**Background**

Our customers turn housings and hubs on small CNC lathes, and cut ring grooves inside their bores for seals and retaining rings. They need an internal grooving bar for right-hand work: a tool that enters the bore, feeds outward to cut the groove and comes out again.

**Goals**

- Cut grooves 3.5 mm wide, within 0.05 mm, and at least 4.5 mm deep.
- Work in bores from 20 mm diameter, with the groove's far wall up to 30 mm inside the face.
- Cut carbon steel at up to 120 m/min.
- Carry 600 N downward and 250 N radially at the cutting edge.
- Let the operator replace a worn edge within two minutes, with the bar left in the turret. The fresh edge must lie within 0.15 mm of centre height.
- Deliver at least 3 litres of coolant a minute from a 10 bar supply, aimed at the edge over the groove's full depth.

**Constraints**

- The turret sleeves take 20 mm h6 cylindrical shanks to ISO 5609, 19 mm over the flats. They are up to 140 mm long. Depending on the lathe, their set screws press from above, from below or from the cutting side.
- The coolant hose screws into the rear of the tool with a G1/8 fitting, which must stand clear behind the sleeve. Supply pressure reaches 20 bar.
- Overall length is at most 220 mm, for room behind the turret.
- The tool runs in water-based emulsion and hot chips, and is stored wet.
- Volume is 3,000 tools a year. Spare cutting edges are sold separately.
- The complete tool should cost no more than €60 to make, and a fresh edge no more than €6.

## Design

**What a 20 mm bore leaves**

The tool has to pass two tests in the same bore. On the way in, the neck and the projecting edge must fit side by side within 20 mm. At full depth, the neck has moved 4.5 mm toward the wall and must not touch it.

The 600 N downward force acts 12.5 mm from the shank's axis, so it also twists the bar by 600 × 12.5 = 7.5 N m.

**A steel bar with a loose edge**

At 120 m/min in steel the edge has to be carbide. A solid carbide bar would be stiffest, but this bar's 52 cm³ would weigh about 0.75 kg in carbide, against about 4 g for a small insert. The €60 aim rules it out. A brazed tip uses little carbide, but the bar must leave the turret to be reground, which fails the two-minute change.

So a steel bar carries a screwed insert. It has two edges, because they share one block of carbide, which serves the €6 aim.

**A neck made of two arcs**

The simplest neck is round. At the brief's limits, with 0.25 mm clearance at depth and 0.8 mm in total on entry, it could be 20 − 0.8 − 4.75 = 14.45 mm across. Its second moment of area would be about 2,140 mm⁴.

The bore limits the width far more than the height, so I turn the neck about two centres instead:

- The near arc, on the cutting side, has a 17.5 mm diameter and is centred 1.5 mm away from the edge. It clears the bore at full depth.
- The far arc has a 19 mm diameter and is centred 2.8 mm toward the edge. It clears the bore on entry.

The result is 13.95 mm wide and 17.5 mm high, with about 3,300 mm⁴ against the cutting force. That is half as much again as the round neck, although the edge stands out 5.25 mm instead of 4.75. Taken as uniform to the nose, the neck bends by about 0.010 mm under 600 N (FL³/3EI, L = 33 mm). The cut-down head adds to that.

Both arcs run into the shank by conical shoulders that a turning tool can follow, with a 0.5 mm root radius.

**Tilting the seat to free the heel**

The insert is 4.6 mm thick and its edge lies at centre height, so its heel sits well below the centre, where the bore curves inward. With the insert level and 5° of front relief, the heel would overlap a 20 mm bore by about 0.6 mm as the edge first touches. Tilting the seat by 10° toward the edge leaves 0.17 mm there.

The tilt takes 10° off the rake. I therefore slope the insert's rake face by 18°, which leaves 8° in the cut.

**Holding the insert**

A top clamp would stand in the chip's way and take up height in the bore. A countersunk screw through the insert does neither.

The floor takes the cutting force. A short wall almost straight behind the working tip takes the feed force, and a longer wall toward the shank stops the insert turning. The tapped hole is offset 0.2 mm toward the corner between the walls, so the screw's 60° cone pulls the insert down and against both.

The tip overhangs its support, so the cutting force tries to lift the insert at the screw. If the floor ended at the neck, the lift would be 600 × 5.95 / 3.58 = 1,000 N. I leave a chin 2 mm thick at the nose, which carries the floor 1.8 mm further out. The lift falls to 600 × 4.19 / 5.37 = 470 N. The chin is narrower than the edge and lies within its width, so it follows the edge into the groove.

At 1.2 N m the M3 screw gives about 1.2 / (0.25 × 0.003) = 1,600 N of preload, which covers either case.

**The thin section under the pocket**

The pocket leaves the head thinnest at the foot of the rear wall. The section there is about 13 mm wide with a mean depth of 4.3 mm. Treated as a rectangle, it sees 74 MPa in bending (600 N × 4.9 mm) and about 116 MPa in torsion, or roughly 215 MPa combined.

42CrMo4 hardened to 42 HRC yields above 1,000 MPa. That leaves room for the stress raised by the tapped hole and the wall's root. The grinding wheel needs a run-out at that root, and I make it a round cove of 1.5 mm diameter rather than a sharp slot.

**Coolant from the rear**

A 5 mm bore runs forward from the G1/8 port and meets a 1.5 mm jet hole. At 10 bar the jet gives 1.77 mm² × 45 m/s × 0.75 = 3.6 l/min. A 1.2 mm hole would give about 2.3, which is too little.

The jet leaves the neck at 20° to the axis and crosses the whole width of the rake face close behind the edge. It can't follow the edge into a deep groove. To reach the edge at 4.5 mm depth, a jet would need more than 50° and a mouth where the insert sits. The middle of this jet enters grooves up to about 1.5 mm deep, and from 2.3 mm all of it strikes the bore's wall first.

**Shank and length**

The shank has three full-length flats, 0.5 mm deep, for the three screw positions. Neck, shoulder and a 140 mm sleeve add up to about 178 mm. An overall length of 200 mm leaves about 22 mm behind the sleeve for the hose fitting.

**Making 3,000 a year**

*Bar.* A forging die would still leave every mating face to machine, so the bar is turned from 22 mm stock.

1. Turn the shank, tap the port and mill the flats.
2. Drill the coolant passages while the head is still solid.
3. Turn the neck off centre in two settings.
4. Mill the deck and chip ramp, drill the cove, then mill and tap the pocket.
5. Harden, then grind the shank, flats and seat, leaving room on the shank for the plating.
6. Plate with electroless nickel against the emulsion.

A recess in the pocket keeps the spare tip free. Its corners have a 1.1 mm radius, so that small cutters can reach them.

*Insert.* Tungsten carbide is pressed, sintered, diamond-ground on seat and flanks, honed and PVD coated. Pressing forms the chip-breaker dimples at no extra step.

*Screw.* Bought: M3 × 8, class 12.9, 60° head, size 10 hexalobular socket. About 3.1 mm of thread engages, and the head ends 0.17 mm below the insert's top.

**Assembly**

Wash the bar and blow through the passage. Check seat and thread for burrs. Lay the insert against both walls, grease the screw and tighten it to 1.2 N m. Gauge both edges. To change edges, remove the screw, clean the seat and turn the insert by half a turn.

**Check against the brief**

- Bore from 20 mm: met. Head and insert measure 19.2 mm across, and the neck clears by 0.25 mm even at 5 mm depth.
- Groove depth 4.5 mm: met, 5 mm.
- Groove width within 0.05 mm: to be tested. The edge is ground to 3.5 mm within 0.03 mm.
- Reach 30 mm: met, about 35 mm.
- 600 N and 250 N: the 600 N is calculated with room; both are to be tested.
- 120 m/min: carbide suits it; edge life to be tested.
- Edge change in two minutes and height within 0.15 mm: to be tested.
- 3 l/min at 10 bar: 3.6 calculated; to be tested.
- Coolant aimed at the edge over the full depth: missed beyond about 1.5 mm. Before release, either you agree to deeper grooves being cut in pecks, with the edge drawn back to 1.5 mm depth or less each time to meet the jet, or insert and seat are redesigned to bring coolant through the insert, if its narrow tip can spare the carbide. The model still has no coolant passage through the insert.
- Shank, flats and port: met as drawn, with 20 mm h6 measured over the plating, 19 mm over the flats and G1/8.
- Supply at 20 bar: to be tested. The wall outside the port's thread is about 4.6 mm thick and averages only about 2 MPa.
- Emulsion and wet storage: to be tested. The bar is nickel plated, but the screw is only blackened and relies on its grease.
- Overall length 220 mm: met, 200.2 mm with the insert.
- Cost: not costed. The tool has to be priced against €60 and a fresh edge against €6 before release. The steel bar, the small two-edged insert and the catalogue screw serve it.

Two trade-offs remain. There is no shim under the insert, because it would take depth from the thin head, so a dented seat scraps the bar. Entry clearance is only 0.4 mm a side in the smallest bore, so the tool must go in with its edge 0.4 mm off the wall.

design.py (build123d, millimetres) builds the pieces and their assembly, and ends with product, the parts list, where each made piece names the folder of its shop programs. Its other words: bodies: what moves as one, the first standing still; joints: a tree, each at 0 in the pose drawn; after: joints that move first; holds_by: the pair that keeps a setting, or hand, or load; stops: copies that meet at the end of a range; order: each copy with the way it comes from, and how far; show: about six seconds of the product at work; stands: false if it is held, hung or bolted down; mounted: what a wall, door or bench holds; comes_out: pulls right out; part_of: the larger machine; yearly: how many are made in a year; spec: the ratings, loads, sizes and flows of such a product; turn: leaves its place by turning.

FILE: design.py
"""Right-hand internal grooving bar with a two-edged carbide insert and through coolant.

It cuts grooves 3.5 wide and up to 5 deep in bores from 20.
"""
from math import radians, tan

from build123d import *


# Bar: axis along X, nose at x = 0, cutting side toward -Y
LENGTH = 200
SHANK_D = 20  # cylindrical shank after ISO 5609, h6
OVER_FLATS = 19
FLAT_SIDES = {"+Z": (0, 0, 1), "-Y": (0, -1, 0), "-Z": (0, 0, -1)}
END_CHAMFER = 1  # leads round and flats into the sleeve
NECK_L, SHOULDER_R = 35, 0.5
NEAR_OFFSET, NEAR_D, NEAR_SHOULDER = 1.5, 17.5, 45  # cutting side of the neck: clears the bore at full depth
FAR_OFFSET, FAR_D, FAR_SHOULDER = -2.8, 19, 60  # back of the neck: leaves 0.8 in the smallest bore on the way in
CHIN_D = 21  # left standing at the nose, to prop the working tip
CHIN_W = 2  # narrower than the edge, so that it follows it into the groove
EDGE_OUT = 12.5  # from the axis to the cutting edge, which lies at centre height
SEAT_TILT = 10  # seat and deck fall toward the edge, so that the insert's heel clears the bore
RAMP_FOOT = 9.2  # from the insert's centre to where the ramp's plane meets the deck
RAMP_SKEW, RAMP_ANGLE, RAMP_R, RAMP_H = 30, 40, 10, 8
DECK_EDGE_R = 0.3  # broken edge along both sides of deck and ramp
RECESS_W, RECESS_L, RECESS_R = 5.1, 7.2, 1.1  # room round the spare tip
RECESS_AT = (1.8, 5.4)
RECESS_RELIEF = 0.3  # below the ground seat, so that the spare tip touches nothing
RUN_OUT_W = 1  # groove along the foot of the short wall, for the wheel that grinds the seat
COVE_D = 1.5  # the wheel's run-out under the rear wall: round, as the head is stressed most there

# Coolant
PORT_D, PORT_PITCH, PORT_THREAD = 9.73, 0.907, 12  # G1/8 port after ISO 228: 9 of full thread and the tap's lead
PORT_DRILL, PORT_DEPTH = 8.8, 15
CENTRE_D, CENTRE_ANGLE = 10, 60  # mouth after ISO 1179-1, inside the fitting's seal; also the centre hole
DRILL_POINT = 118
BORE_D, BORE_END = 5, 26
# The jet sweeps the whole width of the rake face, just behind the edge; its middle enters grooves to 1.5 deep.
# At deeper ones it glances off the bore's wall and runs on along it to the groove's mouth
JET_D, JET_X, JET_ANGLE = 1.5, 13.7, 20
JET_RISE, JET_DEPTH = 3, 16.5

# Insert: stands on z = 0, the working tip toward -Y
INSERT_L, INSERT_T = 17.4, 4.6
BLOCK_W, BLOCK_L = 7, 6.5
FOOT_CHAMFER = 0.2  # clears the corner between the pocket's floor and walls
EDGE_W, EDGE_H = 3.5, 4.4
CORNER_R = 0.2
HONE_R = 0.03  # on the cutting edges, which are drawn sharp
BACK_TAPER, FRONT_RELIEF = 2, 5
SIDE_RELIEF = 2
RAKE, RAKE_L = 18, 3.4
RAKE_DIMPLES = ((0.7, 0.6, 0.9), (2.2, 1.1, 1.7))  # from the edge, width, length
DIMPLE_PITCH = 1.7
SLOPE_DIMPLE = (1.5, 1.8)  # width, length
DOT_AT, DOT_D = (2.7, 2.3), 0.5  # tells the two edges apart
MOUTH_D = 5
MOUTH_DEPTH, HOLE_D = 0.5, 3.5  # passes the screw off centre

# Insert screw: M3 x 8, hexalobular socket 10 after ISO 10664
SCREW_D, SCREW_PITCH, SCREW_L = 3, 0.5, 8
CONE_ANGLE = 60
HEAD_D, HEAD_RIM, CROWN_D, CROWN_H = 4.4, 0.2, 3.3, 0.3
SOCKET_A, SOCKET_B, SOCKET_FLUTE_R, SOCKET_LOBE_R = 2.8, 2.05, 0.55, 0.2
SOCKET_MOUTH_D, SOCKET_MOUTH_ANGLE = 3.1, 120
SOCKET_DEPTH = 1.3
SOCKET_TURN = 40
SCREW_OFFSET = 0.2  # toward the corner of the two walls: takes up the thread's play and draws the insert home
THREAD_MOUTH_D = 3.4

# The working tip: the middles of its root, edge and valley, and its front and side flanks
TIP_L = (INSERT_L - BLOCK_L) / 2
ROOT_W = EDGE_W - 2 * TIP_L * tan(radians(BACK_TAPER))
ROOT = Vector((ROOT_W - BLOCK_W) / 2, -BLOCK_L / 2, EDGE_H)
EDGE = ROOT - Vector(0, TIP_L)
VALLEY = EDGE + Vector(0, RAKE_L, -RAKE_L * tan(radians(RAKE)))
FLANKS = [Plane(EDGE, z_dir=(0, -1, -tan(radians(FRONT_RELIEF))))] + [
    Plane(EDGE + (side * EDGE_W / 2, 0), z_dir=(side, tan(radians(BACK_TAPER)), -tan(radians(SIDE_RELIEF))))
    for side in (-1, 1)]

# The screw's cone bears on the insert's, on the side toward the walls.
# It is drawn square; when tight it leans by the play of its thread
CONE_SLOPE = tan(radians(CONE_ANGLE / 2))
HEAD_Z = INSERT_T - MOUTH_DEPTH - ((MOUTH_D - HEAD_D) / 2 - SCREW_OFFSET) / CONE_SLOPE
SCREW_TOP = HEAD_RIM + CROWN_H
SCREW_NECK, SCREW_END = (SCREW_D - HEAD_D) / 2 / CONE_SLOPE, SCREW_TOP - SCREW_L
SCREW_AT = Vector(SCREW_OFFSET, 0).rotate(Axis.Z, 45)

# Places on the bar: the middle of the insert's underside, the cove's end in the recess, the ramp's foot, the jet's mouth
SEAT = Pos(BLOCK_W / 2, -EDGE_OUT) * Rot(X=SEAT_TILT) * Pos(0, INSERT_L / 2, -EDGE_H)
COVE = SEAT * Pos((BLOCK_W - RUN_OUT_W) / 2, BLOCK_L / 2, COVE_D / 2 - RECESS_RELIEF)
RAMP = SEAT * Rot(Z=-RAMP_SKEW) * Pos(RAMP_FOOT, 0, INSERT_T)
JET_MOUTH = Rot(X=-JET_RISE) * Pos(JET_X, NEAR_OFFSET - NEAR_D / 2) * Rot(Z=JET_ANGLE)
JET = Axis.X.located(JET_MOUTH)


def make_bar():
    with BuildPart() as bar:
        # Shank with its clamping flats, and the blank of the head
        with BuildSketch(Plane.YZ.offset(NECK_L)):
            Circle(SHANK_D / 2)
        extrude(amount=LENGTH - NECK_L)
        chamfer(bar.edges().sort_by(Axis.X)[-1], END_CHAMFER)
        for side in FLAT_SIDES.values():
            split(bisect_by=Plane((0, 0, 0), z_dir=side).offset(OVER_FLATS / 2), keep=Keep.BOTTOM)
        with BuildSketch(Plane.YZ), Locations((NEAR_OFFSET, 0)):
            Circle(CHIN_D / 2)
        extrude(amount=NECK_L)

        # Neck and shoulder: two eccentric cuts that meet in a ridge above and below
        for offset, d, angle, start in ((NEAR_OFFSET, NEAR_D, NEAR_SHOULDER, CHIN_W), (FAR_OFFSET, FAR_D, FAR_SHOULDER, 0)):
            shoulder_end = NECK_L + d / 2 / tan(radians(angle))
            with BuildSketch(Plane.XZ.offset(-offset)) as waste:
                Polygon((start, d / 2), (NECK_L, d / 2), (shoulder_end, d), (start, d), align=None)
                fillet(waste.vertices().sort_by_distance((NECK_L, d / 2))[0], SHOULDER_R)
            revolve(axis=Axis((0, offset, 0), (1, 0, 0)), mode=Mode.SUBTRACT)

        # Deck and chip ramp
        with BuildSketch(Plane(RAMP * Rot(X=90))) as chip_room:
            ramp_top = (RAMP_H / tan(radians(RAMP_ANGLE)), RAMP_H)
            Polygon((-SHANK_D, 0), (0, 0), ramp_top, (-SHANK_D, RAMP_H), align=None)
            fillet(chip_room.vertices().sort_by_distance((0, 0))[0], RAMP_R)
        extrude(amount=SHANK_D, both=True, mode=Mode.SUBTRACT)
        fillet(bar.edges(Select.NEW).filter_by_position(Axis.X, BLOCK_W / 2, NECK_L), DECK_EDGE_R)

        # Pocket: a floor and two walls for the block, a recess for the spare tip, the wheel's run-outs
        with BuildSketch(SEAT):
            with Locations((BLOCK_W / 2, BLOCK_L / 2)):
                Rectangle(INSERT_L, INSERT_L, align=Align.MAX)
        extrude(amount=2 * INSERT_T, mode=Mode.SUBTRACT)
        with BuildSketch(SEAT * Pos(Z=-RECESS_RELIEF)):
            with Locations(RECESS_AT):
                RectangleRounded(RECESS_W, RECESS_L, RECESS_R)
            with Locations((BLOCK_W / 2, BLOCK_L / 2)):
                Rectangle(INSERT_L, RUN_OUT_W, align=Align.MAX)
        extrude(amount=2 * INSERT_T, mode=Mode.SUBTRACT)
        with Locations(COVE * Rot(X=90)):
            Cylinder(COVE_D / 2, INSERT_L / 2, align=(Align.CENTER, Align.CENTER, Align.MIN), mode=Mode.SUBTRACT)
        with Locations(SEAT * Pos(SCREW_AT)):  # M3, tapped through
            CounterSinkHole(SCREW_D / 2, THREAD_MOUTH_D / 2, SCREW_L, counter_sink_angle=90)

        # Coolant port, bore and jet, as (depth from the rear end, radius)
        point, centre = tan(radians(DRILL_POINT / 2)), tan(radians(CENTRE_ANGLE / 2))
        passage = [
            (0, 0), (0, CENTRE_D / 2), ((CENTRE_D - PORT_D) / 2 / centre, PORT_D / 2),
            (PORT_THREAD, PORT_D / 2), (PORT_THREAD, PORT_DRILL / 2), (PORT_DEPTH, PORT_DRILL / 2),
            (PORT_DEPTH + (PORT_DRILL - BORE_D) / 2 / point, BORE_D / 2),
            (LENGTH - BORE_END, BORE_D / 2), (LENGTH - BORE_END + BORE_D / 2 / point, 0),
        ]
        with BuildSketch():
            Polygon(*[(LENGTH - depth, r) for depth, r in passage], align=None)
        revolve(axis=Axis.X, mode=Mode.SUBTRACT)
        with BuildSketch(Plane(JET.position, z_dir=JET.direction)):
            Circle(JET_D / 2)
        extrude(amount=JET_DEPTH, both=True, mode=Mode.SUBTRACT)
    return bar.part


def oval_dimple(width, length):
    """The oval that leaves a dimple of this size in the plane z = 0, a quarter as deep as wide."""
    with BuildPart() as oval:
        with BuildSketch(Plane.YZ):
            Ellipse(length * 5 / 8, width * 5 / 8)
            split(bisect_by=Plane.ZX)
        revolve(axis=Axis.Y)
    return Pos(Z=width * 3 / 8) * oval.part


def insert_tip(flanks, dimple):
    """The working tip, from the block's shoulder to the cutting edge."""
    with BuildPart() as tip:
        # Rake face, and the slope that curls the chip
        with BuildSketch(Plane.YZ.offset(EDGE.X)):
            Polygon((ROOT.Y, 0), (ROOT.Y, EDGE_H), (VALLEY.Y, VALLEY.Z), (EDGE.Y, EDGE_H),
                    (-INSERT_L, EDGE_H), (-INSERT_L, 0), align=None)
        extrude(amount=EDGE_W, both=True)

        # Flanks: narrower behind and below the edge
        for flank in flanks:
            split(bisect_by=flank, keep=Keep.BOTTOM)
        front = tip.faces().sort_by(lambda face: face.normal_at().Y)[0].edges().sort_by(Axis.X)
        fillet([front[0], front[-1]], CORNER_R)

        # Chip-breaker dimples
        for from_edge, width, length in RAKE_DIMPLES:
            with Locations(Pos(EDGE) * Rot(X=-RAKE) * Pos(Y=from_edge)):
                with GridLocations(DIMPLE_PITCH, 0, 2, 1):
                    add(dimple(width, length), mode=Mode.SUBTRACT)
        across = Vector(1, 0, 0)
        with Locations(Plane((ROOT + VALLEY) / 2, across, across.cross(ROOT - VALLEY))):
            add(dimple(*SLOPE_DIMPLE), mode=Mode.SUBTRACT)
    return tip.part


def make_insert(flanks=FLANKS, dimple=oval_dimple, foot=FOOT_CHAMFER):
    """A block with a tip at two opposite corners, so that half a turn swaps them.

    The arguments differ only for the pressed blank.
    """
    tip = insert_tip(flanks, dimple)
    with BuildPart() as insert:
        with BuildSketch():
            Rectangle(BLOCK_W, BLOCK_L)
        extrude(amount=INSERT_T)
        chamfer(insert.edges().filter_by(Axis.X).group_by(Axis.Z)[-1], INSERT_T - EDGE_H)
        if foot:
            chamfer(insert.edges().filter_by(Axis.Y).group_by(Axis.Z)[0], foot)
        with PolarLocations(0, 2):
            add(tip)
        if foot:
            shoulders = insert.edges().filter_by(Axis.X).group_by(Axis.Z)[0].sort_by(SortBy.LENGTH)[-2:]
            chamfer(shoulders, foot)

        # Screw hole with its conical seat
        with Locations((0, 0, INSERT_T - MOUTH_DEPTH)):
            CounterSinkHole(HOLE_D / 2, MOUTH_D / 2, counter_sink_angle=CONE_ANGLE)
        with Locations((*DOT_AT, INSERT_T)):
            add(dimple(DOT_D, DOT_D), mode=Mode.SUBTRACT)
    return insert.part


def make_insert_screw():
    """The origin is the middle of the cone's large end."""
    lead_in = SCREW_PITCH / 2
    with BuildPart() as screw:
        with BuildSketch(Plane.XZ):
            with BuildLine():
                side = Polyline(
                    (CROWN_D / 2, SCREW_TOP), (0, SCREW_TOP), (0, SCREW_END),
                    (SCREW_D / 2 - lead_in, SCREW_END), (SCREW_D / 2, SCREW_END + lead_in),
                    (SCREW_D / 2, SCREW_NECK), (HEAD_D / 2, 0), (HEAD_D / 2, HEAD_RIM))
                TangentArc(side @ 0, side @ 1, tangent=(1, 0))
            make_face()
        revolve(axis=Axis.Z)
        with BuildSketch(Plane.XY.offset(SCREW_TOP)) as socket:
            Circle(SOCKET_A / 2)
            with PolarLocations(SOCKET_B / 2 + SOCKET_FLUTE_R, 6):
                Circle(SOCKET_FLUTE_R, mode=Mode.SUBTRACT)
            fillet(socket.vertices(), SOCKET_LOBE_R)
        extrude(amount=-SOCKET_DEPTH, mode=Mode.SUBTRACT)
        with Locations((0, 0, SCREW_TOP)):
            CounterSinkHole(SOCKET_B / 4, SOCKET_MOUTH_D / 2, SOCKET_DEPTH, SOCKET_MOUTH_ANGLE)
    return screw.part


# The lower flat is at z = 0
BAR_PLACE = Pos(Z=OVER_FLATS / 2)
INSERT_PLACE = BAR_PLACE * SEAT
SCREW_PLACE = INSERT_PLACE * Pos(SCREW_AT.X, SCREW_AT.Y, HEAD_Z) * Rot(Z=SOCKET_TURN)

if __name__ == "__main__":
    bar, insert, insert_screw = make_bar(), make_insert(), make_insert_screw()
    assembly = Compound(children=[
        BAR_PLACE * bar,  # Bar-1
        INSERT_PLACE * insert,  # Insert-1
        SCREW_PLACE * insert_screw,  # Insert screw-1
    ])

SEAT_UP = list(Plane(SEAT).z_dir)
EDGE_MIDDLE = list((INSERT_PLACE * Pos(EDGE)).position)
COOLANT_BAR = 20
INDEX_LIFT = 6
UNSCREWED = 360 * SCREW_L / SCREW_PITCH

product = {
    "name": "Internal grooving bar",
    "yearly": 3000,
    "part_of": "lathe",
    "pieces": {
        "Bar": {"folder": "bar", "material": "alloy steel 42CrMo4", "finish": "nickel"},
        "Insert": {"folder": "insert", "material": "tungsten carbide", "finish": "#c4adb3 pvd"},
        "Insert screw": {
            "bought": "insert screw M3x8, 60 degree countersunk head, hexalobular T10, class 12.9",
            "material": "alloy steel 42CrMo4",
            "finish": "blackened steel", "grams": 0.5,
            "threads": [{"male": True, "d": SCREW_D, "pitch": SCREW_PITCH,
                         "from": [0, 0, SCREW_NECK], "to": [0, 0, SCREW_END]}],
        },
    },
    # Nothing moves in the cut; to index, the screw comes out and the insert is lifted and turned by half
    "bodies": {"bar": ["Bar-1"], "insert": ["Insert-1"], "screw": ["Insert screw-1"]},
    "joints": [
        # The screw leaves its thread after seven turns and is then lifted straight
        {"name": "screw", "type": "screw", "on": "bar", "moves": "screw", "at": list(SCREW_PLACE.position),
         "axis": SEAT_UP, "pitch": SCREW_PITCH, "range": [0, UNSCREWED], "comes_out": True},
        # The insert has no pivot: it is taken out and turned between the fingers
        {"name": "index", "type": "turn-slide", "on": "bar", "moves": "insert", "at": list(INSERT_PLACE.position),
         "axis": SEAT_UP, "range": {"slide": [0, INDEX_LIFT], "turn": [0, 180]}, "comes_out": True,
         "after": {"screw": UNSCREWED, "index.slide": INDEX_LIFT}, "holds_by": ["Insert screw-1", "Insert-1"]},
    ],
    "stops": [
        {"joint": "screw", "at": 0, "between": ["Insert screw-1", "Insert-1"]},
        {"joint": "index.slide", "at": 0, "between": ["Insert-1", "Bar-1"]},
    ],
    "show": [
        {"move": {"screw": UNSCREWED}, "seconds": 1.8},
        {"move": {"index.slide": INDEX_LIFT}, "seconds": 0.6},
        {"move": {"index.turn": 180}, "seconds": 1.2},
        {"move": {"index.slide": 0}, "seconds": 0.6},
        {"move": {"screw": 0}, "seconds": 1.8},
    ],
    "order": [
        {"put": ["Bar-1"]},
        {"put": ["Insert-1"], "from": SEAT_UP, "travel": 2 * INSERT_T},
        {"put": ["Insert screw-1"], "from": SEAT_UP, "travel": 2 * SCREW_L},  # screwed in with a T10 key
    ],
    "stands": False,
    "mounted": ["Bar-1"],  # by its shank, in the sleeve on the lathe's turret
    "spec": {
        "size": [LENGTH, EDGE_OUT + SHANK_D / 2, OVER_FLATS],
        "grams": 410,
        "mates": [
            ["Bar-1", "ISO 5609 shank 20"],  # h6, with full-length flats
            ["Bar-1", "G1/8 port"],
        ],
        "loads": [
            {"on": "Insert-1", "newtons": 600, "way": [0, 0, -1], "at": EDGE_MIDDLE},  # cutting force
            {"on": "Insert-1", "newtons": 250, "way": [0, 1, 0], "at": EDGE_MIDDLE},  # feed force
            {"joint": "screw", "newton_metres": 1.2},  # tightening torque
            {"in": "Bar-1", "bar": COOLANT_BAR},
        ],
        "flows": [{"of": "coolant", "bar": COOLANT_BAR, "bore": JET_D, "in": [LENGTH - 1, 0, OVER_FLATS / 2],
                   "out": list(BAR_PLACE.position + JET.position + JET.direction * 2)}],
    },
}
